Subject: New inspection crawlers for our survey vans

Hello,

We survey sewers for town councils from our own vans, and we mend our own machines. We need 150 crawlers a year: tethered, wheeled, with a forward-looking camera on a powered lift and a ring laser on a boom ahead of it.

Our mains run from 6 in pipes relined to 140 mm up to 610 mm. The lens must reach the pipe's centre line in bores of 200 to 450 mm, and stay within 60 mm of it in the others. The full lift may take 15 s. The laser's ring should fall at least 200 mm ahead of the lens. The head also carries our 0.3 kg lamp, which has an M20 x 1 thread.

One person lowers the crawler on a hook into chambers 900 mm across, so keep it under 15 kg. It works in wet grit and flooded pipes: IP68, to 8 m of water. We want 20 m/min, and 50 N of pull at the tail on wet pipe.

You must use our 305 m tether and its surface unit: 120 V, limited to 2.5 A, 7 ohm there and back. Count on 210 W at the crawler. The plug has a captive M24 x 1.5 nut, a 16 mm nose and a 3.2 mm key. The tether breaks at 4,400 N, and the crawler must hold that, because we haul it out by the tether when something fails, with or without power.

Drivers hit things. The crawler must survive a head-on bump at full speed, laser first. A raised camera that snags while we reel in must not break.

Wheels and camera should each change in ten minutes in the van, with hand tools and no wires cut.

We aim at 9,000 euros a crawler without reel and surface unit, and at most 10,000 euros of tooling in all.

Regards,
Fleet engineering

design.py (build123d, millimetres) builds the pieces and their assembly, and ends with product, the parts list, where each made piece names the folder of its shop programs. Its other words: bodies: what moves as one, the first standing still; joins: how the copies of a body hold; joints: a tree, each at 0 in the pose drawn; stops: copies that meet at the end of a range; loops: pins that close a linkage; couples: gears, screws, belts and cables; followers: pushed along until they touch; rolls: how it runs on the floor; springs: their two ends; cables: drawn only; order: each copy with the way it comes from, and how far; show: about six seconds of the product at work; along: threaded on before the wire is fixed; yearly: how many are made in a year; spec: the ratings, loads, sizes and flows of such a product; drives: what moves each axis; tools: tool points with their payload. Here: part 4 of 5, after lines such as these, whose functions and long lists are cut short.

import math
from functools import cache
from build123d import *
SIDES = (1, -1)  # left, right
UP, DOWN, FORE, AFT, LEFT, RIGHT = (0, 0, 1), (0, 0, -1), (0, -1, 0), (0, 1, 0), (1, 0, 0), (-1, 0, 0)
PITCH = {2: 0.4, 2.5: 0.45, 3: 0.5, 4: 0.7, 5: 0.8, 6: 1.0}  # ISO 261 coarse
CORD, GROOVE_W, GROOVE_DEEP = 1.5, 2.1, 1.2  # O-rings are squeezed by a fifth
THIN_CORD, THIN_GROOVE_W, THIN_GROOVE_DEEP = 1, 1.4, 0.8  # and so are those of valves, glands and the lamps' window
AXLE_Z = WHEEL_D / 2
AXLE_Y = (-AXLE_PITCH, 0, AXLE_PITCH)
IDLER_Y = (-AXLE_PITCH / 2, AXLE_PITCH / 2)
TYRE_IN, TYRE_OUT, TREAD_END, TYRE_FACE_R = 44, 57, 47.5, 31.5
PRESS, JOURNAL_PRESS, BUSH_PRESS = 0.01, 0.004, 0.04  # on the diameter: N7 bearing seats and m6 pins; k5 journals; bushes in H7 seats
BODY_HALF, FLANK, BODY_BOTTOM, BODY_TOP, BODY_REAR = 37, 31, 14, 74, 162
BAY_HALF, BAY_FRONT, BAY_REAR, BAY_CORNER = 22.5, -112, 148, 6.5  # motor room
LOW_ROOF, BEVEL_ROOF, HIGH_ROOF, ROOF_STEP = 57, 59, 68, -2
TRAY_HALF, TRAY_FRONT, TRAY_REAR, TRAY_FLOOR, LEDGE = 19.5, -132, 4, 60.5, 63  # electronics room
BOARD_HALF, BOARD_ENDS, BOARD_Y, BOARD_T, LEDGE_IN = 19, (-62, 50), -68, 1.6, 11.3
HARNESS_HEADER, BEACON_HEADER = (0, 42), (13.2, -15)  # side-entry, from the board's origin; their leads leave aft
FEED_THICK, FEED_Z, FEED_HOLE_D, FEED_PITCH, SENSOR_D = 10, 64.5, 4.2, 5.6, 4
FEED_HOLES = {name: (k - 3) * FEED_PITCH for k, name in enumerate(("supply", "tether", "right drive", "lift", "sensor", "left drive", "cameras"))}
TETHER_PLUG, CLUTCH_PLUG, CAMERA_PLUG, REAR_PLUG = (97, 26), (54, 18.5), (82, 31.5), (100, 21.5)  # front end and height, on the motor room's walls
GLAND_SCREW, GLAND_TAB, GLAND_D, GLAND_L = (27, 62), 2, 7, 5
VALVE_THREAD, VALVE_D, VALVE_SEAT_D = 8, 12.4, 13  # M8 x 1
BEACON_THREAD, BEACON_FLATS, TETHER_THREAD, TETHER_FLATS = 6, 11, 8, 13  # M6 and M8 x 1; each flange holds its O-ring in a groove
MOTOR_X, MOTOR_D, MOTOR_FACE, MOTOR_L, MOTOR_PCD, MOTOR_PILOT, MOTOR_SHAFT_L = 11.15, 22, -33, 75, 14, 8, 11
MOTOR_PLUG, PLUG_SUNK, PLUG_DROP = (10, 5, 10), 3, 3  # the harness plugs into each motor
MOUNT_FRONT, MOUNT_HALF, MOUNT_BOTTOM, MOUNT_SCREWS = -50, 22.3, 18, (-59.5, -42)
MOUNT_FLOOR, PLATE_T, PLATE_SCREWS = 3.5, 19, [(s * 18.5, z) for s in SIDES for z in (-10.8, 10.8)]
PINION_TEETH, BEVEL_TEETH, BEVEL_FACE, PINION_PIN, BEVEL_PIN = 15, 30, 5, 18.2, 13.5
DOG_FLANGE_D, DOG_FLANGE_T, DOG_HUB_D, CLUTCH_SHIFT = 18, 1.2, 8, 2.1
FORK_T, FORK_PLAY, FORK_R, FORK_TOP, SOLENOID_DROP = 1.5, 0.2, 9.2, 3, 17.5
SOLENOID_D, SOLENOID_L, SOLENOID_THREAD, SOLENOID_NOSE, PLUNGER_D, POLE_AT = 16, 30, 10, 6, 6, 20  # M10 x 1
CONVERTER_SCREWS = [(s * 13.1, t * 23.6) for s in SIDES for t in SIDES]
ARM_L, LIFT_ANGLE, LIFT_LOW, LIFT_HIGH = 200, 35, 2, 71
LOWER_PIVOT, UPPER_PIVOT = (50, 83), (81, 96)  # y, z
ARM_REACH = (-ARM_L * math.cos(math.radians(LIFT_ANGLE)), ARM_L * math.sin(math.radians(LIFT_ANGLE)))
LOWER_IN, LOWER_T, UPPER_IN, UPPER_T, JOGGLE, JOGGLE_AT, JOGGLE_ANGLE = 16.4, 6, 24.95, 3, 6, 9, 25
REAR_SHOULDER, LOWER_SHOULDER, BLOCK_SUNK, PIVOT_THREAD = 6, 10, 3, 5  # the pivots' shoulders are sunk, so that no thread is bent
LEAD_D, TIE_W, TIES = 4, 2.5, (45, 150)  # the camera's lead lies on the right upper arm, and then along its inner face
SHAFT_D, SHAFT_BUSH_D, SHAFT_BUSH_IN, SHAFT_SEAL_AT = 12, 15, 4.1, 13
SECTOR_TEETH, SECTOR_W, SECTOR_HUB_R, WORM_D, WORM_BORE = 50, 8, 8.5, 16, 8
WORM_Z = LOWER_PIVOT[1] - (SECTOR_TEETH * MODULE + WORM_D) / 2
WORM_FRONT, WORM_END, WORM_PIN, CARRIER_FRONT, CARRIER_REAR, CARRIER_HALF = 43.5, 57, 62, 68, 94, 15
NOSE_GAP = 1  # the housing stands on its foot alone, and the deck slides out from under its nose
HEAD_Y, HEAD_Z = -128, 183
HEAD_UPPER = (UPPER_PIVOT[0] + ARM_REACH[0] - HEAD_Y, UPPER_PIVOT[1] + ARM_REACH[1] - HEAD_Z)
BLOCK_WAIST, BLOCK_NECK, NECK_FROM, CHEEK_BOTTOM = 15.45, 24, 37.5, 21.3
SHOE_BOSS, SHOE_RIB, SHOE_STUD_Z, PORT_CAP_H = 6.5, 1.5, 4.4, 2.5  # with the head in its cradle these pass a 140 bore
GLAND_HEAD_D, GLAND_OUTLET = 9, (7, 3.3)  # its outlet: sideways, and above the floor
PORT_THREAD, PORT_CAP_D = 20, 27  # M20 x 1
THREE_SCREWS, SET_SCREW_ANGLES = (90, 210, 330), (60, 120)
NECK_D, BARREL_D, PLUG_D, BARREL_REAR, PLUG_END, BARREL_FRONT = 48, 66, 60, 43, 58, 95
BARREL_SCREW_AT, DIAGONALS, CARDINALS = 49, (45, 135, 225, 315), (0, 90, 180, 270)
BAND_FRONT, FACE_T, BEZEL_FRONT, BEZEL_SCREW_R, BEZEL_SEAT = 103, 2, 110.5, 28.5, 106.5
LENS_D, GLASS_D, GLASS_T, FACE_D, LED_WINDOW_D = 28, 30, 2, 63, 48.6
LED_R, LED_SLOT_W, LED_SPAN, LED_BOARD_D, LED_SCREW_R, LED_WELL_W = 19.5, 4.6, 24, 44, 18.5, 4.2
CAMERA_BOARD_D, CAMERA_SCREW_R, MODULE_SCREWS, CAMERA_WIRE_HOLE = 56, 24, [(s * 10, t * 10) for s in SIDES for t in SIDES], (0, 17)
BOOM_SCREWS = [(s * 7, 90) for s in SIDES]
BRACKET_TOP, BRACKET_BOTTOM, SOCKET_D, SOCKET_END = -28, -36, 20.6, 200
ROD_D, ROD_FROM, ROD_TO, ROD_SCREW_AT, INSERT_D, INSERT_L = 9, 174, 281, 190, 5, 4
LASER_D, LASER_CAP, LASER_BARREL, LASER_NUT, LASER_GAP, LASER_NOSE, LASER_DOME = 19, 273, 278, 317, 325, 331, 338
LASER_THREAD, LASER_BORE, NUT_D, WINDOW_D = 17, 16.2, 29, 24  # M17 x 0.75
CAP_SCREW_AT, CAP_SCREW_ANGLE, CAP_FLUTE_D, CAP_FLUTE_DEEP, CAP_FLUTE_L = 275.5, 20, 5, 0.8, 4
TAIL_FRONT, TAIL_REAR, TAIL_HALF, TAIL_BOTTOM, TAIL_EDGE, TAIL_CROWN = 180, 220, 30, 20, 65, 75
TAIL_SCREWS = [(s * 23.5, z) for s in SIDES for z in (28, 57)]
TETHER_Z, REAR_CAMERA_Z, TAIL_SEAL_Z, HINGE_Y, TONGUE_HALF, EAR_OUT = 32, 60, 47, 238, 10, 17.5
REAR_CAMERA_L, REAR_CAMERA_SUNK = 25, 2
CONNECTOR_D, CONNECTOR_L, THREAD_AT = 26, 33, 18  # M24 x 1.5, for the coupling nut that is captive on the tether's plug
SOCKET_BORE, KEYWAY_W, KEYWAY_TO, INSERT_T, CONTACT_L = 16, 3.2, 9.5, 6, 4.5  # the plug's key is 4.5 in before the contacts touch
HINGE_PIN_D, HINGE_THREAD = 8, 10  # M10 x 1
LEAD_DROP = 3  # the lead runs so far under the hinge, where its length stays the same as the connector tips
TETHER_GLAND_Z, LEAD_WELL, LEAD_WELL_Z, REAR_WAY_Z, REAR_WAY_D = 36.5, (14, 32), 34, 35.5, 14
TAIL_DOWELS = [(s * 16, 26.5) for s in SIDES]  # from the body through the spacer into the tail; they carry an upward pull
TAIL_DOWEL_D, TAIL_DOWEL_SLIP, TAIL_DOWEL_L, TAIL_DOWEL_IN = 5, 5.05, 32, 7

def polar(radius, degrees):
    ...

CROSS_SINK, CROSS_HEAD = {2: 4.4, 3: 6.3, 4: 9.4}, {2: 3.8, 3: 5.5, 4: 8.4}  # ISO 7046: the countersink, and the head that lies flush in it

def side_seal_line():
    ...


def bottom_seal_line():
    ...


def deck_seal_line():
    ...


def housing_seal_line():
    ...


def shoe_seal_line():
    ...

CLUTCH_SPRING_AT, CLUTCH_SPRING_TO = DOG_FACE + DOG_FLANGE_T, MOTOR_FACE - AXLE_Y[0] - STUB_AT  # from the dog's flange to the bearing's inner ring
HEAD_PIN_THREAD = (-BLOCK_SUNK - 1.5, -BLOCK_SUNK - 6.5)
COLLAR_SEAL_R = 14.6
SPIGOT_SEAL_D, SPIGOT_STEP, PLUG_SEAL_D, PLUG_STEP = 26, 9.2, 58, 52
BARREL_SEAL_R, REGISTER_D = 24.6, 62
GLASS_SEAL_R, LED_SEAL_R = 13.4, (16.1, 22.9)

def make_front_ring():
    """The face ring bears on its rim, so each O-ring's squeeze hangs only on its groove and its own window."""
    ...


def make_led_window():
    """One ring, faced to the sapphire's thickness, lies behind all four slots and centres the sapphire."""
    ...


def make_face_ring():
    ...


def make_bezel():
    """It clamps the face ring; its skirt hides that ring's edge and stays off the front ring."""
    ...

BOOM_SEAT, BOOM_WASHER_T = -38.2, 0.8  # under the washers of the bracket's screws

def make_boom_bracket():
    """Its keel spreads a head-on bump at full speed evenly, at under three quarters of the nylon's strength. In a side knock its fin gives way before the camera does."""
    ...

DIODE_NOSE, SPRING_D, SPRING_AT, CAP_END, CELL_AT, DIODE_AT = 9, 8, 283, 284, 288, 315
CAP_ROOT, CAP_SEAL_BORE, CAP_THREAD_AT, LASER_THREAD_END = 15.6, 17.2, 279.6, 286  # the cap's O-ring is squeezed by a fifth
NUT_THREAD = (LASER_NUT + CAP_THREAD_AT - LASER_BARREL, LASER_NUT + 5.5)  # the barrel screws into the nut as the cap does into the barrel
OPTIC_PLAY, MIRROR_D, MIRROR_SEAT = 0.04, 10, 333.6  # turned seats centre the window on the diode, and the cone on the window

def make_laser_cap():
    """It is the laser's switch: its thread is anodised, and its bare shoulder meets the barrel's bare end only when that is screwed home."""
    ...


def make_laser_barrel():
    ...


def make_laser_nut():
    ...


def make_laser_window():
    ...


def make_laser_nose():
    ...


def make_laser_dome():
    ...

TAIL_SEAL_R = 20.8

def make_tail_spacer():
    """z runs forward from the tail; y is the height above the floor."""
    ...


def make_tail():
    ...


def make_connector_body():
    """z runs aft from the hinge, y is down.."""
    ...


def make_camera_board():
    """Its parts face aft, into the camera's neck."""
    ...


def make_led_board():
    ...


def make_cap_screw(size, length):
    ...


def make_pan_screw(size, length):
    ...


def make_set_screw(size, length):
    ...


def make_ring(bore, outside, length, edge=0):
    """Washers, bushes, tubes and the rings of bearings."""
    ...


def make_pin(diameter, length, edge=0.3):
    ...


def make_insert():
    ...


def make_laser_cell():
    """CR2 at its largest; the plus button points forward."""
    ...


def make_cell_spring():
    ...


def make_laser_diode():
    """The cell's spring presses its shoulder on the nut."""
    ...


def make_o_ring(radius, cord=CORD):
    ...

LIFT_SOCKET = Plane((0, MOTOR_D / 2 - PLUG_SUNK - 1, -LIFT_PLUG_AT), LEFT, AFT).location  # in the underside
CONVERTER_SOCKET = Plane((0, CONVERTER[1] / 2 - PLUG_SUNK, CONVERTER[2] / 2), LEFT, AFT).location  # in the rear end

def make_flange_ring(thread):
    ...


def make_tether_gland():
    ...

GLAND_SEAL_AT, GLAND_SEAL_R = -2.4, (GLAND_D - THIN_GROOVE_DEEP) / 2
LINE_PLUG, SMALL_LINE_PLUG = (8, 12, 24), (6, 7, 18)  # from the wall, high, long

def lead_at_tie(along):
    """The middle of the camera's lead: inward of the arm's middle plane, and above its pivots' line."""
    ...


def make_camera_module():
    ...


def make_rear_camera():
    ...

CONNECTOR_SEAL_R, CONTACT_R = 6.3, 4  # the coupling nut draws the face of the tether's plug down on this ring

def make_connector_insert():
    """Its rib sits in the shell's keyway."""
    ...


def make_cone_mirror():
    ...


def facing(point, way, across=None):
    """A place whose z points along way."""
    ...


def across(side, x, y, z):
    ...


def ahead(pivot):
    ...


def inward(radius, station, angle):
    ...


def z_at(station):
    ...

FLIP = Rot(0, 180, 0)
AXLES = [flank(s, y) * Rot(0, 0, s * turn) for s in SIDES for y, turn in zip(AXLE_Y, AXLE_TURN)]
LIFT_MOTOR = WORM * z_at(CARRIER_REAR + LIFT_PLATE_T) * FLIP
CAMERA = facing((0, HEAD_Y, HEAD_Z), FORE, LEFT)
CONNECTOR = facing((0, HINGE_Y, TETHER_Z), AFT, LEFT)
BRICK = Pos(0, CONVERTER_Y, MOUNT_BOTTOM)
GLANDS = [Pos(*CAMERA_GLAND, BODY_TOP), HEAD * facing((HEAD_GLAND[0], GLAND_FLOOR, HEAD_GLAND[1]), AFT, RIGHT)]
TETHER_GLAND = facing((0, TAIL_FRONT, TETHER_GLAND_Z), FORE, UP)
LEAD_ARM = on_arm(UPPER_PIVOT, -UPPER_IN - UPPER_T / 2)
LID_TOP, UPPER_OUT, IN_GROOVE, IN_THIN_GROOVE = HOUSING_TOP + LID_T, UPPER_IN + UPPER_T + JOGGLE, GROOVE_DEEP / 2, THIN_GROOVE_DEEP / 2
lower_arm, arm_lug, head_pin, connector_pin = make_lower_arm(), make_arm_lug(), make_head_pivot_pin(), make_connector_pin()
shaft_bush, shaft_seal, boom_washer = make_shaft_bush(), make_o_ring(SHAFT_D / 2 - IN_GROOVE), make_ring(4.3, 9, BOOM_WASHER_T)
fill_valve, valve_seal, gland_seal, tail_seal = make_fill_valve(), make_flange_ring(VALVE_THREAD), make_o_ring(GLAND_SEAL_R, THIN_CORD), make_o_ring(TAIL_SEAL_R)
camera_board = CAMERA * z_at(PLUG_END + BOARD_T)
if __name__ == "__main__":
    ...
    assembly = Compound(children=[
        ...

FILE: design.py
        CAMERA * z_at(BARREL_FRONT - IN_GROOVE) * make_o_ring(BARREL_SEAL_R),  # Barrel O-ring-1
        camera_board * FLIP * make_camera_board(),  # Camera board-1
        *[camera_board * Pos(*polar(CAMERA_SCREW_R, a + 180)) * make_cap_screw(2.5, 6) for a in THREE_SCREWS],  # Camera board screw
        camera_board * make_camera_module(),  # Camera module-1
        *[CAMERA * Pos(x, y, PLUG_END) * FLIP * make_cap_screw(2, 5) for x, y in MODULE_SCREWS],  # Module screw
        CAMERA * make_front_ring(),  # Front ring-1
        CAMERA * z_at(BARREL_FRONT) * make_led_board(),  # LED board-1
        *[CAMERA * Pos(*polar(LED_SCREW_R, a), BARREL_FRONT) * FLIP * make_cap_screw(2, 5) for a in CARDINALS],  # LED board screw

        CAMERA * z_at(BAND_FRONT - GLASS_T) * make_led_window(),  # LED window-1
        CAMERA * z_at(BAND_FRONT - GLASS_T - IN_THIN_GROOVE) * make_o_ring(LED_SEAL_R[0], THIN_CORD),  # Inner LED O-ring-1
        CAMERA * z_at(BAND_FRONT - GLASS_T - IN_THIN_GROOVE) * make_o_ring(LED_SEAL_R[1], THIN_CORD),  # Outer LED O-ring-1
        CAMERA * z_at(BAND_FRONT - GLASS_T) * make_pin(GLASS_D, GLASS_T, 0.2),  # Lens window-1
        CAMERA * z_at(BAND_FRONT - GLASS_T - IN_GROOVE) * make_o_ring(GLASS_SEAL_R),  # Window O-ring-1
        CAMERA * z_at(BAND_FRONT) * make_face_ring(),  # Face ring-1
        CAMERA * make_bezel(),  # Bezel-1
        *[CAMERA * Pos(*polar(BEZEL_SCREW_R, a), BEZEL_SEAT) * make_pan_screw(3, 16) for a in THREE_SCREWS],  # Bezel screw

        CAMERA * make_boom_bracket(),  # Boom bracket-1
        *[CAMERA * facing((x, BOOM_SEAT, station), FORE) * boom_washer for x, station in BOOM_SCREWS],  # Boom washer
        *[CAMERA * facing((x, BOOM_SEAT - BOOM_WASHER_T, station), FORE) * make_cap_screw(4, 12) for x, station in BOOM_SCREWS],  # Boom screw
        CAMERA * facing((0, 0.5 + INSERT_L - SOCKET_D / 2, ROD_SCREW_AT), AFT) * make_insert(),  # Rod insert-1
        CAMERA * facing((0, -ROD_D / 2 - 5, ROD_SCREW_AT), FORE) * make_set_screw(4, 5),  # Rod screw-1
        CAMERA * z_at(ROD_FROM) * make_ring(ROD_D - 3, ROD_D, ROD_TO - ROD_FROM, 0.3),  # Boom rod-1
        CAMERA * make_laser_cap(),  # Laser cap-1
        *[CAMERA * z_at(at + (CAP_THREAD_AT - LASER_BARREL) / 2) * make_o_ring((CAP_ROOT + CAP_SEAL_BORE) / 4, THIN_CORD) for at in (LASER_BARREL, LASER_NUT)],  # Laser O-ring
        inward(ROD_D / 2 + 4, CAP_SCREW_AT, CAP_SCREW_ANGLE) * make_set_screw(3, 4),  # Laser set screw-1
        CAMERA * z_at(SPRING_AT) * make_cell_spring(),  # Cell spring-1
        CAMERA * make_laser_cell(),  # Laser cell-1
        CAMERA * make_laser_barrel(),  # Laser barrel-1
        CAMERA * make_laser_nut(),  # Laser nut-1
        CAMERA * make_laser_diode(),  # Laser diode-1
        CAMERA * make_laser_window(),  # Laser window-1
        CAMERA * z_at(MIRROR_SEAT) * make_cone_mirror(),  # Cone mirror-1
        CAMERA * make_laser_nose(),  # Laser nose-1
        CAMERA * make_laser_dome(),  # Laser dome-1

        facing((0, TAIL_FRONT, 0), FORE, LEFT) * make_tail_spacer(),  # Tail spacer-1
        *[facing((x, BODY_REAR - TAIL_DOWEL_IN, z), AFT) * make_pin(TAIL_DOWEL_D + PRESS, TAIL_DOWEL_L) for x, z in TAIL_DOWELS],  # Tail dowel
        *[facing((0, y, TAIL_SEAL_Z), FORE) * tail_seal for y in (BODY_REAR + IN_GROOVE, TAIL_FRONT - IN_GROOVE)],  # Tail O-ring
        Location() * make_tail(),  # Tail-1
        *[facing((x, TAIL_REAR - 17, z), AFT) * make_cap_screw(5, 50) for x, z in TAIL_SCREWS],  # Tail screw
        facing((0, TAIL_REAR - REAR_CAMERA_SUNK, REAR_CAMERA_Z), AFT) * make_rear_camera(),  # Rear camera-1
        TETHER_GLAND * make_tether_gland(),  # Tether gland-1
        TETHER_GLAND * z_at(IN_THIN_GROOVE) * make_flange_ring(TETHER_THREAD),  # Tether O-ring-1
        CONNECTOR * make_connector_body(),  # Connector body-1
        CONNECTOR * z_at(THREAD_AT) * make_connector_insert(),  # Connector insert-1
        CONNECTOR * z_at(THREAD_AT + INSERT_T - GROOVE_DEEP + CORD / 2) * make_o_ring(CONNECTOR_SEAL_R),  # Connector O-ring-1
        *[across(s, EAR_OUT, HINGE_Y, TETHER_Z) * connector_pin for s in SIDES],  # Connector pin
    ])


# ---------------------------------------------------------------- product

def made(name, material, finish):
    return {"folder": name.lower().replace(" ", "_").replace("-", "_"), "material": material, "finish": finish}


def thread(size, z0, z1, pitch=None, male=True, at=(0, 0)):
    return {"male": male, "d": size, "pitch": pitch or PITCH[size], "from": [*at, z0], "to": [*at, z1]}


def bought(name, material, finish=None, **more):
    return {"bought": name, "material": material, "finish": finish or material, **more}


def screw(name, **more):
    return bought(name, "stainless steel 316", "stainless steel", **more)


def sunk(size, length):
    return screw(f"ISO7046 M{size}x{length}", threads=[thread(size, (size - CROSS_SINK[size]) / 2, -length)])


def o_ring(middle, cord=CORD):
    """Named by its bore; middle is its radius, or the line that it is laid on."""
    if isinstance(middle, (int, float)):
        return bought(f"ORING {2 * middle - cord:.1f}x{cord}", "rubber NBR", "black rubber")
    return bought(f"O-ring NBR {middle.face().outer_wire().length / math.pi - cord:.0f} x {cord}, laid in its groove", "rubber NBR", "black rubber")


def copies(name, *numbers):
    return [f"{name}-{n}" for n in numbers or (1,)]


def first(name, count, start=0):
    return copies(name, *range(start + 1, start + count + 1))


def put(names, way, travel=30):
    return {"put": names if isinstance(names, list) else [names], "from": list(way), "travel": travel}


def bearing(name, n):
    return copies(f"{name} bearing shaft ring", n) + copies(f"{name} bearing seat ring", n)


def hinge(name, on, moves, at, axis, **more):
    return {"name": name, "type": "hinge", "on": on, "moves": moves, "at": list(at), "axis": list(axis), **more}


def slide(name, on, moves, at):
    return {"name": name, "type": "slide", "on": on, "moves": moves, "at": list(at), "axis": list(FORE), "range": [0, CLUTCH_SHIFT]}


def on_lead_arm(along, above, inward=0):
    return list((LEAD_ARM * Pos(along, above, -inward)).position)


def in_camera(x, y, station):
    return [x, HEAD_Y - station, HEAD_Z + y]


def lead(d, finish, *through, on="chassis"):
    return {"d": d, "finish": finish, "through": [list(p) if isinstance(p[0], str) else [on, list(p[0]), list(p[1])] for p in through]}


BRASS, TURNED, SHEET, ALLOY, ACETAL = "brass C360", "stainless steel 303", "stainless steel 304", "aluminium 6061-T6", "acetal (POM)"
TOUGH = "alloy steel 42CrMo4"  # from bar that is quenched and tempered to 30 HRC
HARDENING, CASED, BRONZE = "stainless steel 420", "case-hardening steel 16MnCr5", "phosphor bronze"
STEEL, RED, BLACK, BRIGHT = "stainless steel", "#a3162b anodised", "#141416 anodised", "aluminium"
MADE = [
    ("Body", BRASS, "brass"), ("Side cover", BRASS, "brass"), ("Arm lug", BRASS, "brass"), ("Bottom cover", SHEET, STEEL), ("Deck", TURNED, STEEL),
    ("Feed-through", "phenolic laminate", "#6b4a2b plastic"), ("Cradle", SHEET, STEEL), ("Cradle pad", ACETAL, "#3c4250 plastic"),
    ("Strap bracket", SHEET, STEEL), ("Strap", "fabric", "black fabric"), ("Drive axle", HARDENING, STEEL), ("Axle", HARDENING, STEEL),
    ("Axle gear", CASED, "blackened steel"), ("Idler", CASED, "blackened steel"), ("Idler bush", BRONZE, "bronze"), ("Slip bush", BRONZE, "bronze"),
    ("Drive dog", CASED, "blackened steel"), ("Sliding dog", CASED, "blackened steel"), ("Clutch fork", BRONZE, "bronze"), ("Converter plate", ALLOY, BRIGHT),
    ("Grit shield", ACETAL, "black plastic"), ("Wheel hub", ALLOY, "#7a2230 anodised"), ("Wheel rim", TURNED, STEEL), ("Tyre", "TPU", "#d2384f plastic"),
    ("Pinion shaft", TOUGH, "blackened steel"), ("Motor mount", ALLOY, BRIGHT), ("Pinion plate", ALLOY, BRIGHT), ("Lift housing", ALLOY, "#26282d anodised"),
    ("Lift lid", SHEET, STEEL), ("Strap rest", ACETAL, "#55595e plastic"), ("Lift shaft", HARDENING, STEEL), ("Sector", BRONZE, "bronze"),
    ("Worm carrier", ALLOY, BRIGHT), ("Worm shaft", TOUGH, "blackened steel"), ("Lift motor plate", SHEET, STEEL), ("Lower arm", SHEET, STEEL),
    ("Left upper arm", SHEET, STEEL), ("Right upper arm", SHEET, STEEL), ("Head pivot pin", TURNED, STEEL), ("Head block", ALLOY, RED),
    ("Lamp shoe", ALLOY, BRIGHT), ("Port cap", ALLOY, BRIGHT), ("Camera collar", TURNED, STEEL), ("Camera back", ALLOY, "#3a3a3e anodised"),
    ("Camera barrel", ALLOY, "#3a3a3e anodised"), ("Front ring", ALLOY, BRIGHT), ("LED window", "acrylic", "clear"), ("Face ring", ALLOY, "#5c5c60 anodised"),
    ("Bezel", ALLOY, BLACK), ("Boom bracket", "PA12", "#26282d plastic"), ("Laser cap", ALLOY, BLACK), ("Laser barrel", ALLOY, BLACK),
    ("Laser nut", ALLOY, BLACK), ("Laser window", "acrylic", "clear"), ("Laser nose", ALLOY, BLACK), ("Laser dome", "PVC", "#34363a plastic"),
    ("Tail spacer", TURNED, STEEL), ("Tail", TURNED, STEEL), ("Connector body", TURNED, STEEL),
    ("Connector pin", TURNED, STEEL), ("Tractor board", "FR4", "green plastic"), ("Camera board", "FR4", "green plastic"), ("LED board", "FR4", "green plastic"),
]
pieces = {name: made(name, material, finish) for name, material, finish in MADE}
for name, planned in {
    "Head pivot pin": thread(4, *HEAD_PIN_THREAD), "Port cap": thread(PORT_THREAD, -2, -6.5, 1), "Lamp shoe": thread(PORT_THREAD, SHOE_BOSS - GROOVE_DEEP, 0, 1, False, (0, -1)),
    "Laser cap": thread(LASER_THREAD, CAP_THREAD_AT, CAP_END, 0.75), "Laser barrel": thread(LASER_THREAD, CAP_THREAD_AT, LASER_THREAD_END, 0.75, False),
    "Laser nut": thread(LASER_THREAD, *NUT_THREAD, 0.75, False), "Connector body": thread(24, THREAD_AT + 2.5, CONNECTOR_L, 1.5), "Connector pin": thread(HINGE_THREAD, -2, -7, 1),
}.items():
    pieces[name]["threads"] = [planned]
pieces["Laser barrel"]["threads"].append(thread(LASER_THREAD, *NUT_THREAD, 0.75))
pieces["Tail"]["threads"] = [{"male": False, "d": HINGE_THREAD, "pitch": 1, "from": [s * EAR_OUT, HINGE_Y, TETHER_Z], "to": [s * (TONGUE_HALF + 0.2), HINGE_Y, TETHER_Z]} for s in SIDES]
pieces["Head block"]["threads"] = [{"male": False, "d": 4, "pitch": 0.7, "from": [s * (BLOCK_NECK - BLOCK_SUNK), *HEAD_UPPER], "to": [s * (BLOCK_NECK + HEAD_PIN_THREAD[1] - 1.1), *HEAD_UPPER]}
                                   for s in SIDES]

DRIVE_MOTOR = "brushless DC motor 22 mm 36 V 50 W with Hall sensors and 62:1 gearhead"
LIFT_GEARMOTOR = "DC motor 22 mm 12 V 6 W with encoder and 128:1 gearhead"
SOLENOID = "tubular pull solenoid 16 x 30 with M10 x 1 nose and return spring, 12 V 5 W, 6 N at 2.5 mm"
FACE_THREADS = [thread(2, 0, -4, male=False, at=polar(MOTOR_PCD / 2, a)) for a in THREE_SCREWS]
CABLE_TIE = bought("cable tie 2.5 x 100, cut off", "PA6", "black plastic", flexible=True)
SHORT_BUSH = bought("flanged polymer bush 5 x 7 x 4", ACETAL, "#d8d2b8 plastic")
pieces |= {name: screw(size) for name, size in {
    "Cover screw": "ISO4762 M3x8", "Bottom screw": "ISO10642 M3x8", "Deck screw": "ISO4762 M3x8", "Board screw": "ISO4762 M2.5x5", "Bracket screw": "ISO10642 M3x6",
    "Strap pin": "ISO4762 M3x25", "Hub screw": "ISO7045 M3x8", "Wheel washer": "ISO7089 M6", "Wheel bolt": "ISO4017 M6x16", "Plate screw": "ISO4762 M3x25",
    "Mount screw": "ISO10642 M4x10", "Housing screw": "ISO4762 M3x8", "Shaft screw": "ISO4762 M4x8",
    "Carrier screw": "ISO4762 M3x16", "Coupling screw": "ISO4026 M3x3", "Lift plate screw": "ISO4762 M2x6", "Lug screw": "ISO4762 M3x20", "Lamp washer": "ISO7089 M5",
    "Lamp screw": "ISO4762 M5x8", "Shoe stud": "ISO7045 M2x4", "Collar screw": "ISO4762 M3x10", "Camera set screw": "ISO4026 M4x8", "Camera board screw": "ISO4762 M2.5x6",
    "Module screw": "ISO4762 M2x5", "LED board screw": "ISO4762 M2x5", "Bezel screw": "ISO7045 M3x16", "Boom screw": "ISO4762 M4x12", "Rod screw": "ISO4026 M4x5",
    "Tail screw": "ISO4762 M5x50", "Clutch screw": "ISO4026 M3x5", "Gland screw": "ISO4762 M3x6", "Strap sleeve": "spacer sleeve 3.2 x 5 x 20",
    "Fork screw": "ISO4762 M3x6", "Hanger screw": "ISO10642 M3x8", "Converter screw": "ISO10642 M3x8", "Contact screw": "ISO4762 M2x8", "Boom washer": "ISO7089 M4",
    "Laser set screw": "ISO4026 M3x4",
}.items()}
pieces |= {f"{name} pin": bought(f"hardened dowel pin ISO 8734 {size}", "bearing steel 100Cr6", "steel") for name, size in (("Idler", "8 x 12"), ("Gear", "3 x 18"))}
pieces |= {f"{name} dowel": screw(f"dowel pin ISO 8734 3 x {length}") for name, length in (("Plate", 8), ("Web", 10), ("Housing", 14), ("Lug", 8), ("Camera", 24))}
pieces["Tail dowel"] = bought("hardened dowel pin ISO 8734 5 x 32", HARDENING, STEEL)
pieces |= {f"{name} pin": bought(f"coiled roll pin ISO 8748 {size}", "spring steel", "blackened steel") for name, size in
           (("Bevel", "3 x 14"), ("Pinion", "2 x 10"), ("Worm", "2 x 12"))}
pieces |= {f"{name} bearing {ring} ring": bought(size, "bearing steel 100Cr6", "steel") for ring in ("shaft", "seat") for name, size in
           (("Inner", "BEARING 6800"), ("Outer", "BEARING 6901"), ("Pinion", "BEARING 626"), ("Worm", "BEARING 6900"))}
pieces |= {
    "Cradle screw": sunk(4, 10), "Pad screw": sunk(2, 4), "Motor screw": sunk(2, 6), "Lid screw": sunk(2, 6), "Rest screw": sunk(2, 10),
    "Lift motor screw": sunk(2, 5), "Shoe screw": sunk(2, 5), "Barrel screw": sunk(3, 8),
    "Rear pivot": screw("shoulder screw 5 x 6, M4", threads=[thread(4, 0, -PIVOT_THREAD)]), "Lower pivot": screw("shoulder screw 5 x 10, M4", threads=[thread(4, 0, -PIVOT_THREAD)]),
    "Side O-ring": o_ring(side_seal_line()), "Bottom O-ring": o_ring(bottom_seal_line()), "Deck O-ring": o_ring(deck_seal_line()),
    "Housing O-ring": o_ring(housing_seal_line()), "Shoe O-ring": o_ring(shoe_seal_line()), "Shaft O-ring": o_ring(SHAFT_D / 2 - IN_GROOVE),
    "Port O-ring": o_ring(PORT_THREAD / 2 + 0.6), "Collar O-ring": o_ring(COLLAR_SEAL_R), "Spigot O-ring": o_ring(SPIGOT_SEAL_D / 2 - IN_GROOVE),
    "Plug O-ring": o_ring(PLUG_SEAL_D / 2 - IN_GROOVE), "Barrel O-ring": o_ring(BARREL_SEAL_R), "Window O-ring": o_ring(GLASS_SEAL_R), "Tail O-ring": o_ring(TAIL_SEAL_R),
    "Laser O-ring": o_ring((CAP_ROOT + CAP_SEAL_BORE) / 4, THIN_CORD), "Gland O-ring": o_ring(GLAND_SEAL_R, THIN_CORD),
    "Inner LED O-ring": o_ring(LED_SEAL_R[0], THIN_CORD), "Outer LED O-ring": o_ring(LED_SEAL_R[1], THIN_CORD),
    **{f"{name} O-ring": o_ring((size + THIN_CORD) / 2, THIN_CORD) for name, size in (("Valve", VALVE_THREAD), ("Beacon", BEACON_THREAD), ("Tether", TETHER_THREAD))},
    "Connector O-ring": o_ring(CONNECTOR_SEAL_R),
    "Axle seal": bought("pressure shaft seal with dust lip, type BABSL 12 x 22 x 5, 10 bar", "rubber NBR", "black rubber"),
    "Shaft bush": bought("flanged bronze bush 12 x 15 x 12", BRONZE, "bronze"),
    "Disc spring": bought("disc spring 12 x 4.2 x 0.6, 1.0 free, 560 N at 0.7", "stainless spring steel 301", STEEL, flexible=True),
    "Strap stitching": bought("bonded polyester thread, tex 90, 6 stitches to the inch", "fabric", "white fabric"),
    "Rear bush": SHORT_BUSH, "Front bush": SHORT_BUSH, "Lower bush": bought("flanged polymer bush 5 x 7 x 7", ACETAL, "#d8d2b8 plastic"),
    "Rear tie": CABLE_TIE, "Front tie": CABLE_TIE,
    "Sector key": bought("parallel key DIN 6885 B 3 x 3 x 8", "steel C45", "steel"),
    "Bevel wheel": bought("hardened bevel gear, module 1, 30 teeth, bore 10", "alloy steel 42CrMo4", "blackened steel"),
    "Bevel pinion": bought("hardened bevel pinion, module 1, 15 teeth, bore 6", "alloy steel 42CrMo4", "blackened steel"),
    "Worm": bought("hardened ground worm, module 1, one start, right hand, bore 8", "steel C45", "steel"),
    "Drive motor": bought(DRIVE_MOTOR, "steel", "#2a2a2e paint", grams=165, threads=FACE_THREADS), "Drive motor shaft": bought(DRIVE_MOTOR, "steel"),
    "Lift motor": bought(LIFT_GEARMOTOR, "steel", grams=95, threads=FACE_THREADS), "Lift motor shaft": bought(LIFT_GEARMOTOR, "steel"),
    "Clutch solenoid": bought(SOLENOID, "steel", "zinc steel", grams=32, threads=[thread(SOLENOID_THREAD, 0, -SOLENOID_NOSE, 1)]),
    "Clutch plunger": bought(SOLENOID, "steel", "zinc steel", threads=[thread(3, 0, 7, male=False)]),
    "Clutch spring": bought("compression spring 0.5 x 9.5, 9 free, 2.5 active coils, 0.3 N/mm", "spring steel", "steel", flexible=True),
    "Converter": bought("potted quarter-brick DC-DC converter, 66 to 160 V in, 36 V 200 W out, fused, current-limited, proof against swapped poles", "aluminium", "black plastic", grams=80,
                        threads=[thread(3, 0, 7, male=False, at=c) for c in CONVERTER_SCREWS]),
    "Converter plug": bought("keyed 4-pin power plug, 250 V 7 A", "PA6", "white plastic", grams=1),
    "Gap pad": bought("self-adhesive thermal gap pad 58 x 37 x 1.2, 3 W/mK", "silicone", "grey rubber"),
    "Clutch line plug": bought("keyed 2-pin plug and socket in an adhesive clip, 3 A", "PA6", "white plastic", grams=1),
    "Motor plug": bought("keyed 8-pin motor plug, 3 A", "PA6", "white plastic", grams=1),
    "Tether line plug": bought("keyed 8-pin plug and socket in an adhesive clip, 250 V 5 A", "PA6", "black plastic", grams=4),
    "Camera line plug": bought("keyed 4-pin plug and socket in an adhesive clip, 3 A", "PA6", "white plastic", grams=1),
    "Pressure sensor": bought("pressure sensor capsule 4 x 8, 4 bar absolute, 3.3 V", "stainless steel 316", "stainless steel", grams=1),
    "Fill valve": screw("fill valve M8 x 1 with slotted cap and grooved head", threads=[thread(VALVE_THREAD, 0, -4.5, 1)]),
    "Tether gland": screw("potted cable penetrator M8 x 1 with grooved flange, 13 across flats, for 4 mm cable", threads=[thread(TETHER_THREAD, 0, -6, 1)]),
    "Body gland": screw("potted push-in cable penetrator 7 mm with screw tab, for 4 mm cable"),
    "Head gland": screw("potted right-angle push-in cable penetrator 7 mm with screw tab, for 4 mm cable"),
    "Beacon socket": screw("sealed keyed 2-pin bulkhead socket M6 with grooved flange, 11 across flats", threads=[thread(BEACON_THREAD, 0, -4)]),
    "Beacon elbow": bought("moulded right-angle push-on plug, keyed, 2-pin", "rubber CR", "black rubber"),
    "Beacon": bought("potted 512 Hz sonde 10 x 26, 12 V 0.5 W", "PA6", "black plastic", grams=8),
    "Camera plug": bought("keyed 6-pin plug and socket, 3 A", "PA6", "white plastic", grams=2),
    "Camera socket": bought("sealed 4-pad contact target 20 mm, 3 A", "PA6", "black plastic", grams=6),
    "Camera contact": bought("4-pin spring contact block with flange, 3 A, 2 mm of stroke", "PA6", "black plastic", grams=4),
    "Camera module": bought("colour camera module 26 x 26 with wide-angle lens, 5 V 1 W", "aluminium", "black plastic", grams=45,
                            threads=[thread(2, 0, 5, male=False, at=c) for c in MODULE_SCREWS]),
    "Rear camera": bought("sealed camera 18 x 25 with six LEDs, 12 V 1.5 W", "aluminium", "black plastic", grams=15),
    "Lens window": bought("sapphire window 30 x 2", "glass", "clear", grams=5.6),
    "Connector insert": bought("keyed 6-pin sealed connector insert, 250 V 7.5 A", "PA6", "black plastic", grams=6),
    "Rod insert": bought("INSERT M4x4", "brass"),
    "Boom rod": bought("carbon fibre tube 9 x 6", "carbon fibre", "#3b3b38 plastic", grams=6),
    "Cell spring": bought("conical battery contact spring 8 mm, 8 free", "phosphor bronze", "nickel", flexible=True),
    "Laser cell": bought("CR2 lithium cell 3 V", "steel", grams=11),
    "Laser diode": bought("laser module 12 x 10 with a 9 mm nose, 650 nm 5 mW, 3 V, plus on its rear contact, minus on its case", "brass", grams=6),
    "Cone mirror": bought("90 degree cone mirror 10 mm", "aluminium", "chrome"),
}

# All screws are set with thread locker. The mount screws, the web dowels and the shaft bushes are bedded in sealant. The tail screws are of class A4-80.
bodies = {"chassis": ["Body-1"]}
joints, couples, wheels, followers, springs, stops = [], [], [], [], [], []
joins = [["Feed-through-1", "Body-1", "glue"], ["Pressure sensor-1", "Feed-through-1", "glue"], ["Beacon-1", "Lift housing-1", "glue"], ["Rear camera-1", "Tail-1", "glue"],
         ["Beacon elbow-1", "Beacon socket-1", "press"], ["Motor plug-3", "Lift motor-1", "press"],
         *[[plug, "Body-1", "glue"] for plug in ["Tether line plug-1", "Clutch line plug-1", *first("Camera line plug", 2)]],
         ["Converter plug-1", "Converter-1", "press"], ["Gap pad-1", "Converter plate-1", "glue"], ["Strap stitching-1", "Strap-1", "sew"],
         *[[dowel, "Body-1", "press"] for dowel in first("Web dowel", 2) + first("Housing dowel", 2) + first("Lug dowel", 4) + first("Tail dowel", 2)], ["Camera dowel-1", "Camera collar-1", "press"],
         ["Sector key-1", "Lift shaft-1", "press"], *[[f"{place} tie-1", "Right upper arm-1", "tie"] for place in ("Rear", "Front")],
         ["Camera plug-1", "Head block-1", "glue"], ["Camera socket-1", "Camera back-1", "glue"], ["Connector insert-1", "Connector body-1", "glue"],
         ["Connector O-ring-1", "Connector insert-1", "glue"],
         ["Worm pin-1", "Worm shaft-1", "press"], ["Worm pin-1", "Worm-1", "press"], ["Rod insert-1", "Boom bracket-1", "press"], ["Boom rod-1", "Laser cap-1", "glue"],
         ["Cell spring-1", "Laser cap-1", "press"], ["Laser diode-1", "Laser nut-1", "glue"],
         ["Laser window-1", "Laser nut-1", "glue"], ["Laser window-1", "Laser nose-1", "glue"], ["Cone mirror-1", "Laser nose-1", "glue"], ["Laser dome-1", "Laser nose-1", "glue"]]
gear_steps, cover_steps, pinion_steps, wheel_steps, arm_steps = [], [], [], [], []
for n, (s, side) in enumerate(zip(SIDES, ("left", "right")), 1):
    out, train = (s, 0, 0), []
    for k, (y, place) in enumerate(zip(AXLE_Y, ("front", "middle", "rear"))):
        a = 3 * n - 2 + k
        shaft = f"Axle-{2 * n - 2 + k}" if k else f"Drive axle-{n}"
        name, joint, hub_screws = f"{side} {place} axle", f"{side} {place} wheel" if k else f"{side} drive", first("Hub screw", 4, 4 * a - 4)
        bodies[name] = [shaft, *hub_screws, *[f"{p}-{a}" for p in ("Axle gear", "Gear pin", "Inner bearing shaft ring", "Outer bearing shaft ring",
                                                                   "Wheel hub", "Wheel rim", "Tyre", "Wheel washer", "Wheel bolt")]]
        joints.append(hinge(joint, "chassis", name, (s * TYRE_IN, y, AXLE_Z), LEFT))
        wheels.append([joint, f"Tyre-{a}"])
        train.append((joint, f"Axle gear-{a}"))
        joins += [[f"Inner bearing shaft ring-{a}", shaft, "press"], [f"Outer bearing shaft ring-{a}", shaft, "press"], [f"Inner bearing seat ring-{a}", "Body-1", "press"],
                  [f"Tyre-{a}", f"Wheel rim-{a}", "overmould"], [f"Gear pin-{a}", shaft, "press"],
                  *[[f"{p}-{a}", f"Side cover-{n}", "press"] for p in ("Outer bearing seat ring", "Axle seal", "Grit shield")]]
        gear_steps += [put(bearing("Inner", a), out), *([] if k else [{"put": [f"Bevel wheel-{n}"], "path": [[-2 * s, 0, 0], [0, 0, -50]]}]),
                       {"group": name, "steps": [put(shaft, out), put(f"Gear pin-{a}", (AXLES[a - 1] * Pos(1, 0)).position - AXLES[a - 1].position), put(f"Axle gear-{a}", out)]},
                       put(f"@{name}", out, 50), *([] if k else [put(f"Bevel pin-{n}", DOWN, 45)])]
        wheel_steps += [{"group": f"wheel {a}", "steps": [put(f"Wheel rim-{a}", out), put(f"Tyre-{a}", out), put(f"Wheel hub-{a}", out), put(hub_screws, out)]},
                        put(f"@wheel {a}", out), put(f"Wheel washer-{a}", out), put(f"Wheel bolt-{a}", out)]
    for k, (y, place) in enumerate(zip(IDLER_Y, ("front", "rear"))):
        i, name = 2 * n - 1 + k, f"{side} {place} idler"
        bodies[name] = [f"Idler-{i}", f"Idler bush-{i}"]
        joints.append(hinge(name, "chassis", name, (s * FLANK, y, AXLE_Z), LEFT))
        train.insert(2 * k + 1, (name, f"Idler-{i}"))
        joins += [[f"Idler bush-{i}", f"Idler-{i}", "press"], [f"Idler pin-{i}", "Body-1", "press"]]
        gear_steps += [put(f"Idler pin-{i}", out), {"group": name, "steps": [put(f"Idler-{i}", out), put(f"Idler bush-{i}", out)]}, put(f"@{name}", out)]
    couples += [{"follows": b[0], "drive": a[0], "ratio": -1, "between": [b[1], a[1]]} for a, b in zip(train, train[1:])]
    bodies[f"{side} front axle"] += [f"Bevel wheel-{n}", f"Bevel pin-{n}"]
    pair = (2 * n - 1, 2 * n)
    bodies[f"{side} pinion"] = [f"{p}-{n}" for p in ("Pinion shaft", "Bevel pinion", "Pinion pin", "Clutch spring")] + copies("Pinion bearing shaft ring", *pair)
    pinion_steps += [{"group": f"{side} pinion", "steps": [put(f"Pinion shaft-{n}", FORE), put(bearing("Pinion", pair[0]), FORE), put(bearing("Pinion", pair[1]), AFT)]},
                     put(f"@{side} pinion", FORE, 40)]
    joints.append(hinge(f"{side} pinion", "chassis", f"{side} pinion", (s * MOTOR_X, MOUNT_FRONT, AXLE_Z), AFT))
    couples.append({"follows": f"{side} pinion", "drive": f"{side} drive", "ratio": -s * BEVEL_TEETH / PINION_TEETH, "between": [f"Bevel pinion-{n}", f"Bevel wheel-{n}"]})
    # The clutch is in unless the solenoid is fed. A short turn back unloads its claws for freewheel, and at a creep each spring drops its own dog in again
    rotor, dog, sliding = f"{side} motor", f"{side} dog", f"Sliding dog-{n}"
    bodies[rotor], bodies[dog] = [f"{p}-{n}" for p in ("Drive motor shaft", "Drive dog", "Clutch screw")], [sliding]
    seats = [[s * MOTOR_X, MOTOR_FACE - station, AXLE_Z] for station in (CLUTCH_SPRING_AT, CLUTCH_SPRING_TO)]
    joints += [hinge(rotor, "chassis", rotor, (s * MOTOR_X, MOTOR_FACE, AXLE_Z), AFT), slide(dog, f"{side} pinion", dog, seats[0])]
    couples.append({"follows": rotor, "drive": f"{side} pinion", "ratio": 1, "between": [f"Drive dog-{n}", sliding]})
    followers.append({"joint": dog, "between": [sliding, "Clutch fork-1", f"Drive dog-{n}"], "toward": -1})
    springs.append({"copy": f"Clutch spring-{n}", "from": [dog, seats[0]], "to": [f"{side} pinion", seats[1]]})
    stops += [{"joint": dog, "at": at, "between": [sliding, other]} for at, other in ((0, f"Drive dog-{n}"), (CLUTCH_SHIFT, f"Pinion bearing shaft ring-{pair[1]}"))]
    bodies[f"{side} upper arm"] = [f"{side.capitalize()} upper arm-1", f"Rear bush-{n}", f"Front bush-{n}"]
    joints.append(hinge(f"{side} upper arm", "chassis", f"{side} upper arm", (s * (UPPER_OUT - UPPER_T / 2), *UPPER_PIVOT), RIGHT))
    joins += [[f"Bevel pin-{n}", f"Drive axle-{n}", "press"], [f"Bevel pin-{n}", f"Bevel wheel-{n}", "press"], [f"Pinion pin-{n}", f"Pinion shaft-{n}", "press"],
              [f"Pinion pin-{n}", f"Bevel pinion-{n}", "press"], *[[ring, f"Pinion shaft-{n}", "press"] for ring in copies("Pinion bearing shaft ring", *pair)],
              *[[ring, "Pinion plate-1", "press"] for ring in copies("Pinion bearing seat ring", *pair)], [f"Plate dowel-{n}", "Motor mount-1", "press"],
              [f"Motor plug-{n}", f"Drive motor-{n}", "press"], [f"Shaft bush-{n}", "Lift housing-1", "press"],
              [f"Worm bearing shaft ring-{n}", "Worm shaft-1", "press"], [f"Worm bearing seat ring-{n}", "Worm carrier-1", "press"], [f"Lower bush-{n}", f"Lower arm-{n}", "press"],
              [f"Slip bush-{n}", f"Lower arm-{n}", "glue"],
              *[[f"{p} bush-{n}", f"{side.capitalize()} upper arm-1", "press"] for p in ("Rear", "Front")]]
    three = range(3 * n - 2, 3 * n + 1)
    cover_steps += [{"group": f"{side} cover", "steps": [put(f"Side cover-{n}", out), put(copies("Axle seal", *three), (-s, 0, 0)), *[put(bearing("Outer", a), (-s, 0, 0)) for a in three],
                                                         put(copies("Grit shield", *three), out), put(f"Side O-ring-{n}", (-s, 0, 0))]},
                    put(f"@{side} cover", out), put(first("Cover screw", 12, 12 * n - 12), out)]
    arm_steps += [{"group": f"{side} upper arm", "steps": [put(f"{side.capitalize()} upper arm-1", out), put([f"Rear bush-{n}", f"Front bush-{n}"], (-s, 0, 0))]},
                  put(f"@{side} upper arm", out), put([f"Rear pivot-{n}", f"Head pivot pin-{n}"], out)]

bodies["worm"] = ["Worm shaft-1", "Worm-1", "Worm pin-1", "Coupling screw-1", "Lift motor shaft-1", *first("Worm bearing shaft ring", 2)]
bodies["right upper arm"] += ["Rear tie-1", "Front tie-1"]
bodies["fork"] = ["Clutch fork-1", "Fork screw-1", "Clutch plunger-1"]
# The arms are drawn gripping their cones. After a slip the operator pushes them back, and the controller finds its zero on the cradle again
bodies["lower arms"] = ["Lift shaft-1", "Sector-1", "Sector key-1", *first("Disc spring", 4), *[c for p in ("Lower arm", "Lower bush", "Shaft O-ring", "Slip bush", "Shaft screw") for c in first(p, 2)]]
bodies["connector"] = ["Connector body-1", "Connector insert-1", "Connector O-ring-1"]
bodies["head"] = [f"{p}-{n}" for p, n in (("Gland screw", 2), ("Gland O-ring", 2), ("Fill valve", 3), ("Valve O-ring", 3))] + [c for p, count in {
    "Camera contact": 1, "Contact screw": 2, "Inner LED O-ring": 1, "Outer LED O-ring": 1, "Boom washer": 2,
    "Head block": 1, "Head gland": 1, "Camera plug": 1, "Lamp washer": 1, "Lamp screw": 1, "Lamp shoe": 1, "Shoe O-ring": 1, "Shoe screw": 4, "Shoe stud": 1, "Port cap": 1,
    "Port O-ring": 1, "Lower pivot": 2, "Head pivot pin": 2, "Camera collar": 1, "Collar O-ring": 1, "Collar screw": 3, "Camera dowel": 1, "Camera set screw": 2, "Camera back": 1,
    "Camera socket": 1, "Spigot O-ring": 1, "Plug O-ring": 1, "Camera barrel": 1, "Barrel screw": 4, "Barrel O-ring": 1, "Camera board": 1, "Camera board screw": 3, "Camera module": 1, "Module screw": 4, "Front ring": 1,
    "LED board": 1, "LED board screw": 4, "LED window": 1, "Lens window": 1, "Window O-ring": 1, "Face ring": 1, "Bezel": 1, "Bezel screw": 3, "Boom bracket": 1, "Boom screw": 2,
    "Rod insert": 1, "Rod screw": 1, "Boom rod": 1, "Laser cap": 1, "Laser O-ring": 2, "Laser set screw": 1, "Cell spring": 1, "Laser cell": 1, "Laser barrel": 1, "Laser nut": 1, "Laser diode": 1,
    "Laser window": 1, "Cone mirror": 1, "Laser nose": 1, "Laser dome": 1}.items() for c in first(p, count)]

joints += [hinge("lift", "chassis", "lower arms", (0, *LOWER_PIVOT), RIGHT, range=[LIFT_LOW - LIFT_ANGLE, LIFT_HIGH - LIFT_ANGLE]),
           hinge("head pivot", "lower arms", "head", (0, *ahead(LOWER_PIVOT)), RIGHT),
           slide("clutch", "chassis", "fork", (0, MOUNT_FRONT, AXLE_Z - SOLENOID_DROP)),
           hinge("worm", "chassis", "worm", (0, CARRIER_FRONT, WORM_Z), AFT),
           hinge("connector", "chassis", "connector", (0, HINGE_Y, TETHER_Z), LEFT, range=[0, 90], holds_by="load")]  # the tether tips it up
couples.append({"follows": "worm", "drive": "lift", "ratio": SECTOR_TEETH, "between": ["Worm-1", "Sector-1"]})
stops += [{"joint": joint, "at": at, "between": pair} for joint, at, *pair in (
    ("clutch", 0, "Clutch fork-1", "Motor mount-1"), ("clutch", CLUTCH_SHIFT, "Clutch plunger-1", "Clutch solenoid-1"), ("connector", 0, "Connector body-1", "Tail-1"),
    ("connector", 90, "Connector body-1", "Tail-1"), ("lift", LIFT_HIGH - LIFT_ANGLE, "Sector-1", "Lift housing-1"))]


def with_ring(copy, ring, way):
    """A valve, gland or socket gets its O-ring on the bench, and then goes in."""
    return {"group": copy.lower(), "steps": [put(copy, way), put(ring, [-c for c in way])]}, put(f"@{copy.lower()}", way)


def outward(angle):
    return polar(1, angle)[0], 0, polar(1, angle)[1]


order = [
    put("Body-1", UP), *gear_steps, *cover_steps,
    {"group": "harness", "steps": [put("Feed-through-1", UP), put("Pressure sensor-1", AFT)]}, put("@harness", DOWN, 60),
    {"group": "lift shaft", "steps": [put("Lift shaft-1", LEFT), put("Sector key-1", DOWN)]},
    {"group": "lift housing", "steps": [
        put("Lift housing-1", UP), put("Sector-1", DOWN), put("@lift shaft", LEFT, 50), put("Shaft O-ring-1", LEFT), put("Shaft O-ring-2", RIGHT), put("Shaft bush-1", LEFT),
        put("Shaft bush-2", RIGHT), put("Beacon-1", FORE), put("Lift lid-1", UP), put(first("Lid screw", 2), UP), put("Strap rest-1", UP), put(first("Rest screw", 2), UP),
        *with_ring("Fill valve-2", "Valve O-ring-2", UP), *[step for n, s in enumerate(SIDES, 1) for step in (
            {"group": f"lower arm {n}", "steps": [put(f"Lower arm-{n}", (s, 0, 0)), put(f"Lower bush-{n}", (-s, 0, 0)), put(f"Slip bush-{n}", (s, 0, 0))]},
            *[put(c, (s, 0, 0)) for c in (f"@lower arm {n}", *first("Disc spring", 2, 2 * n - 2), f"Shaft screw-{n}")])]]},
    put(first("Housing dowel", 2), UP), put("Housing O-ring-1", UP), put("@lift housing", UP, 45), put(first("Housing screw", 2), DOWN, 70),
    {"group": "pinions", "steps": [
        put("Pinion plate-1", FORE), *pinion_steps, put(first("Bevel pinion", 2), FORE), put(first("Pinion pin", 2), UP), put(["Clutch solenoid-1", "Clutch plunger-1"], FORE, 45),
        put(first("Clutch spring", 2), AFT), put(first("Sliding dog", 2), AFT), put("Clutch fork-1", AFT), put("Fork screw-1", AFT)]},
    {"group": "motors", "steps": [
        put("Motor mount-1", UP), put(first("Plate dowel", 2), FORE), *[put([f"Drive motor-{n}", f"Drive motor shaft-{n}"], AFT) for n in (1, 2)], put(first("Motor screw", 6), FORE),
        put(first("Drive dog", 2), FORE), put(first("Clutch screw", 2), UP), put("@pinions", FORE), put(first("Plate screw", 4), FORE)]},
    {"put": ["@motors"], "path": [[0, 8, 0], [0, 0, -50]]}, put(first("Web dowel", 2), UP), put(first("Mount screw", 2), UP),
    put("Tractor board-1", UP), put(first("Board screw", 6), UP), put("Deck O-ring-1", UP),
    {"group": "deck", "steps": [put("Deck-1", UP), *with_ring("Beacon socket-1", "Beacon O-ring-1", UP)]},
    # The beacon's lead is plugged with the deck held 20 up and 90 forward; the deck then comes back and down, and slides the last 32 under the housing's nose
    {"put": ["@deck"], "path": [[0, 0, NOSE_GAP / 2], [0, -32, 0], [0, 0, 20], [0, -208, 0]]}, put(first("Deck screw", 10), UP),
    *with_ring("Fill valve-1", "Valve O-ring-1", UP), *with_ring("Body gland-1", "Gland O-ring-1", UP), put(["Beacon elbow-1", "Gland screw-1"], UP),
    {"group": "lift motor", "steps": [put("Lift motor plate-1", FORE), put(["Lift motor-1", "Lift motor shaft-1"], AFT), put(first("Lift motor screw", 3), FORE)]},
    # The rear bearing is pressed up to the shaft's collar on the bench. A stepped sleeve then presses on the collar and its outer ring, with the anvil under both rings of the front bearing
    {"group": "worm shaft", "steps": [put("Worm shaft-1", AFT), put(bearing("Worm", 2), FORE, 55)]},
    {"group": "worm unit", "steps": [
        put("Worm carrier-1", UP), put(bearing("Worm", 1), FORE), put("@worm shaft", AFT, 55), put("Worm-1", FORE), put("Worm pin-1", DOWN),
        put("@lift motor", AFT), put(first("Lift plate screw", 4), AFT), put("Coupling screw-1", DOWN)]},
    put("@worm unit", DOWN, 60), put(first("Carrier screw", 4), DOWN, 70), put(first("Motor plug", 2), AFT, 10), put("Motor plug-3", DOWN),
    {"group": "converter", "steps": [put("Converter plate-1", DOWN), put("Converter-1", UP), put(first("Converter screw", 4), DOWN), put("Converter plug-1", AFT), put("Gap pad-1", DOWN)]},
    put("@converter", DOWN), put(first("Hanger screw", 4), DOWN),
    {"group": "tail", "steps": [put("Tail-1", AFT), *with_ring("Tether gland-1", "Tether O-ring-1", FORE), put("Rear camera-1", AFT, 55)]},
    put(first("Tail dowel", 2), AFT), put("Tail O-ring-1", AFT), put("Tail spacer-1", AFT), put("Tail O-ring-2", AFT), put("@tail", AFT), put(first("Tail screw", 4), AFT, 80),
    put(["Tether line plug-1", "Clutch line plug-1", *first("Camera line plug", 2)], DOWN),
    {"group": "connector", "steps": [put("Connector body-1", AFT), put("Connector insert-1", AFT), put("Connector O-ring-1", AFT)]},
    put("@connector", AFT, 40), put("Connector pin-1", LEFT), put("Connector pin-2", RIGHT),
    put("Bottom O-ring-1", DOWN), put("Bottom cover-1", DOWN), put(first("Bottom screw", 14), DOWN),
    put("Cradle-1", FORE), put(first("Cradle screw", 2), FORE, 70), put("Cradle pad-1", UP), put("Pad screw-1", UP),
    put("Strap bracket-1", UP), put(first("Bracket screw", 2), UP),
    {"group": "strap", "steps": [put("Strap-1", UP), put("Strap stitching-1", UP), put(first("Strap sleeve", 2), LEFT)]}, put("@strap", UP), put(first("Strap pin", 2), LEFT, 40),
    put(first("Lug dowel", 4), UP), put(first("Arm lug", 2), UP), put(first("Lug screw", 4), UP, 40),
    {"group": "collar", "steps": [put("Camera collar-1", FORE), put("Camera dowel-1", FORE)]},
    {"group": "shoe", "steps": [put("Lamp shoe-1", UP), put("Shoe stud-1", FORE)]},
    {"group": "head block", "steps": [
        put("Head block-1", UP), *with_ring("Head gland-1", "Gland O-ring-2", AFT), put("Gland screw-2", AFT), put("Camera contact-1", FORE, 40), put(first("Contact screw", 2), FORE, 40),
        put("Camera plug-1", UP), put("Shoe O-ring-1", UP), put("@shoe", UP), put(first("Shoe screw", 4), UP),
        put("Port O-ring-1", UP), put("Port cap-1", UP), put("Lamp washer-1", LEFT), put("Lamp screw-1", LEFT), put("Collar O-ring-1", FORE, 40),
        put("@collar", FORE, 40), put(first("Collar screw", 3), FORE, 45)]},
    put("@head block", FORE, 70), put("Lower pivot-1", LEFT), put("Lower pivot-2", RIGHT), *arm_steps,
    {"put": ["Rear tie-1"], "in_place": "tied"}, {"put": ["Front tie-1"], "in_place": "tied"},
    {"group": "camera board", "steps": [put("Camera board-1", FORE), put("Camera module-1", FORE), put(first("Module screw", 4), AFT)]},
    {"group": "camera front", "steps": [put("Front ring-1", FORE), put("LED board-1", AFT), put(first("LED board screw", 4), AFT),
                                        put(["Window O-ring-1", "Inner LED O-ring-1", "Outer LED O-ring-1"], FORE), put("LED window-1", FORE), put("Lens window-1", FORE)]},
    {"group": "camera", "steps": [
        put("Camera back-1", FORE), put("Camera socket-1", FORE, 55), put("Spigot O-ring-1", AFT), put("Plug O-ring-1", FORE), put("@camera board", FORE), put(first("Camera board screw", 3), FORE, 55),
        put("Camera barrel-1", FORE, 65), *[put(c, outward(a)) for c, a in zip(first("Barrel screw", 4), DIAGONALS)], put("Barrel O-ring-1", FORE), put("@camera front", FORE),
        put("Face ring-1", FORE), put("Bezel-1", FORE), put(first("Bezel screw", 3), FORE), *with_ring("Fill valve-3", "Valve O-ring-3", DOWN)]},
    put("@camera", FORE, 40), *[put(c, outward(a)) for c, a in zip(first("Camera set screw", 2), SET_SCREW_ANGLES)],
    put("Boom bracket-1", DOWN), put(first("Boom washer", 2), DOWN), put(first("Boom screw", 2), DOWN), put("Rod insert-1", DOWN),
    {"group": "laser nose", "steps": [put("Laser nose-1", FORE), put("Cone mirror-1", AFT), put("Laser dome-1", FORE)]},
    {"group": "laser head", "steps": [put("Laser nut-1", FORE), put("Laser diode-1", AFT), put("Laser window-1", FORE), put("@laser nose", FORE)]},
    {"group": "laser", "steps": [put("Laser barrel-1", FORE), put("Laser O-ring-2", FORE), put("@laser head", FORE), put("Laser cell-1", AFT, 45)]},
    {"group": "boom", "steps": [put("Laser cap-1", FORE), put("Cell spring-1", FORE), put("Laser O-ring-1", FORE), put("Boom rod-1", AFT),
                                put("Laser set screw-1", outward(CAP_SCREW_ANGLE)), put("@laser", FORE)]},
    put("@boom", FORE, 35), put("Rod screw-1", DOWN), *wheel_steps,
]

# Rails
#   120 V, limited to 2.5 A, fixed at the surface. After 305 m of 1.5 mm2 (7.1 ohm) it is 110 V at 1.3 A under rated load, 106 V at 2 A at peak, and 120 V at rest:
#              all within the converter's 66 to 160 V. The surface stop button cuts it: the dogs stay in, the gearing holds the wheels, and the worm holds the lift.
#   36 V, 5.5 A: the converter, which limits its current and shares the tether's return. All loads take 3.7 A, and 5.3 A for seconds, through two 3 A contacts a pole.
#              The controller reads this rail, and above 38 V it brakes by shorting the windings, so that no braking current reaches the surge diode.
#   12 V, 2 A: converter on the tractor board. The two leads that leave the hull have an electronic fuse each: 0.8 A for the camera, 0.1 A for the beacon.
#              The clutch and the rear camera share a self-resetting fuse of 1.1 A.
#   3.3 V, 0.1 A: regulator on the tractor board.   5 V, 0.2 A: regulator on the camera board.
#   3 V: the laser's own cell: plus on the diode's contact; minus through spring, cap, barrel and nut, whose seats and shoulders are left bare.
#              A quarter turn back of the barrel, which the O-ring keeps, parts it from the cap's shoulder and switches the laser off.
# Loads; all but the beacon are on the harness, which has a keyed plug at each end and goes to J1
#   drive motors, 36 V, 1.6 A (2.4 peak), with Hall sensors: a three-phase driver each, grey leads, 3 A contacts
#   clutch solenoid, 12 V, 0.42 A, fed only in freewheel: a transistor, the blue lead and its line plug
#   lift motor, 12 V, 0.5 A (0.75 peak, the limit of its H-bridge), with encoder: grey lead. It finds its zero on the cradle at a third of that current
#   camera and its LEDs, 12 V, 0.35 A: its fuse, the yellow lead from its line plug over the right upper arm, the plug in the head block and the spring contacts
#   rear camera, 12 V, 0.13 A: black lead from its line plug.   beacon, 12 V, 0.05 A: its fuse, which also switches it, J9, the deck's socket and the short yellow lead
#   pressure sensors: one on the tractor board for the electronics room, and one in the feed-through for the motor room, which has all the moving seals
# Signals: the tether's return drops 7 V at peak. The CAN transceiver bears 25 V and its TVS array at J1 stands off 24 V; the video pair is balanced and isolated at the surface.
FEED_REAR, HEADER_Z = ROOF_STEP + FEED_THICK, LEDGE + BOARD_T + 2.5
HARNESS_Y, BEACON_Y = BOARD_Y + HARNESS_HEADER[1] + 9.5, BOARD_Y + BEACON_HEADER[1] + 7.6  # the backs of the mated plugs
LANE, BEND = BAY_HALF - 3, 15  # between the worm carrier and the wall; the radius that the camera's lead is laid to


def from_board(name, x, above=0):
    """From the board's plug at x, through the feed-through."""
    return ((x, HARNESS_Y, HEADER_Z + above), AFT), *[((FEED_HOLES[name], y, FEED_Z + above), AFT) for y in (ROOF_STEP, FEED_REAR)]


def plug_ends(side, place, sizes):
    """Front and rear end of a line plug."""
    return [(side * (BAY_HALF - sizes[0] / 2), place[0] + y, place[1]) for y in (0, sizes[2])]


def drive_lead(s, name):
    """Over the motor, and round into its plug from behind."""
    y, z, bend = MOTOR_FACE + MOTOR_L - PLUG_SUNK + MOTOR_PLUG[2], AXLE_Z - PLUG_DROP, 11
    return lead(3, "grey plastic", *from_board(name, s * 7), ((s * 14.5, y - 17, z + 2 * bend - 1), AFT), ((s * 14.5, y, z + 2 * bend), AFT),
                ((s * 13, y + bend, z + bend), (-0.15 * s, 0, -1)), ((s * MOTOR_X, y, z), FORE))


def tie_point(along):
    inward, above = lead_at_tie(along)
    return "right upper arm", on_lead_arm(along, above, inward), (0, *ARM_REACH)


TETHER_ENDS, CAMERA_ENDS, REAR_ENDS = plug_ends(-1, TETHER_PLUG, LINE_PLUG), plug_ends(1, CAMERA_PLUG, SMALL_LINE_PLUG), plug_ends(1, REAR_PLUG, SMALL_LINE_PLUG)
CLUTCH_ENDS, SOLENOID_END = plug_ends(-1, CLUTCH_PLUG, SMALL_LINE_PLUG), (0, MOUNT_FRONT - PLATE_T - SOLENOID_L, AXLE_Z - SOLENOID_DROP)
LIFT_PLUG_END = tuple((LIFT_MOTOR * LIFT_SOCKET * z_at(MOTOR_PLUG[2])).position)
POWER_IN, POWER_OUT = (tuple((BRICK * CONVERTER_SOCKET * Pos(s * 2.5, 0, MOTOR_PLUG[2])).position) for s in SIDES)
HEAD_OUTLET, HEAD_INLET = (list((GLANDS[1] * Pos(*p)).position) for p in ((GLAND_OUTLET[0], 0, GLAND_OUTLET[1]), (0, 0, -GLAND_L)))
cables = [
    lead(LEAD_D, "black rubber", *[("connector", [0, HINGE_Y + y, TETHER_Z - LEAD_DROP], FORE) for y in (THREAD_AT, 14)], ((0, TAIL_REAR, TETHER_Z - LEAD_DROP), FORE),
         *[((0, y, TETHER_GLAND_Z), FORE) for y in (TAIL_REAR - LEAD_WELL[1], TAIL_FRONT - 9)], ((-1, BODY_REAR, REAR_WAY_Z), (-0.15, -1, -0.15)),
         ((-3.5, BAY_REAR, 33), (-0.5, -1, -0.2)), (TETHER_ENDS[1], FORE)),
    lead(3, "red plastic", (TETHER_ENDS[0], FORE), ((-6, 66, 24), (0.5, -1, 0)), (POWER_IN, FORE)),
    lead(3, "red plastic", *from_board("supply", -12), ((-LANE, 42, 59), (0, 1, -0.35)), ((-LANE, 60, 42), DOWN), ((-12, 50, 28), (0.7, -1, -0.5)), (POWER_OUT, FORE)),
    lead(2, "black rubber", *from_board("tether", -15), ((-LANE + 1, 42, 63), (-0.1, 1, -0.1)), ((-LANE + 1, 72, 46), (0, 1, -1.2)), (TETHER_ENDS[0], AFT)),
    lead(1.6, "blue plastic", *from_board("lift", 16, -1), ((-9, 22, 59), (-1, 1, -0.3)), ((-LANE + 2.3, 42, 56), (-0.1, 1, 0)), ((-LANE + 2.3, 66, 48), (0, 1, -1)),
         ((-LANE, CLUTCH_ENDS[1][1] + 7, CLUTCH_PLUG[1] + 7), DOWN), (CLUTCH_ENDS[1], FORE)),
    lead(1.6, "blue plastic", (SOLENOID_END, FORE), ((-10, SOLENOID_END[1] - 9, 20), (-1, 0, -0.5)), *[((-LANE - 1, y, BODY_BOTTOM + 2), AFT) for y in (SOLENOID_END[1] + 2, 35)],
         (CLUTCH_ENDS[0], AFT)),
    *[drive_lead(s, f"{side} drive") for s, side in zip(SIDES, ("left", "right"))],
    lead(2, "grey plastic", *from_board("lift", 0, 1), ((-7, 19, 66), (-0.6, 1, 0.1)), ((-17.5, 42, 66), AFT), ((-17, 92, 62), (0, 1, -0.4)), ((-12.5, 120, 37), (0.4, 0.6, -1)),
         ((-2, LIFT_PLUG_END[1] - 8, 25), (0.3, 1, 0)), (LIFT_PLUG_END, UP)),
    lead(1.6, "red plastic", ((FEED_HOLES["sensor"], HARNESS_Y, HEADER_Z), AFT), ((FEED_HOLES["sensor"], FEED_REAR - 8, FEED_Z), AFT)),
    lead(2, "yellow plastic", *from_board("cameras", 14, 1), ((LANE, 45, 53), (0, 1, -0.7)), (CAMERA_ENDS[0], AFT)),
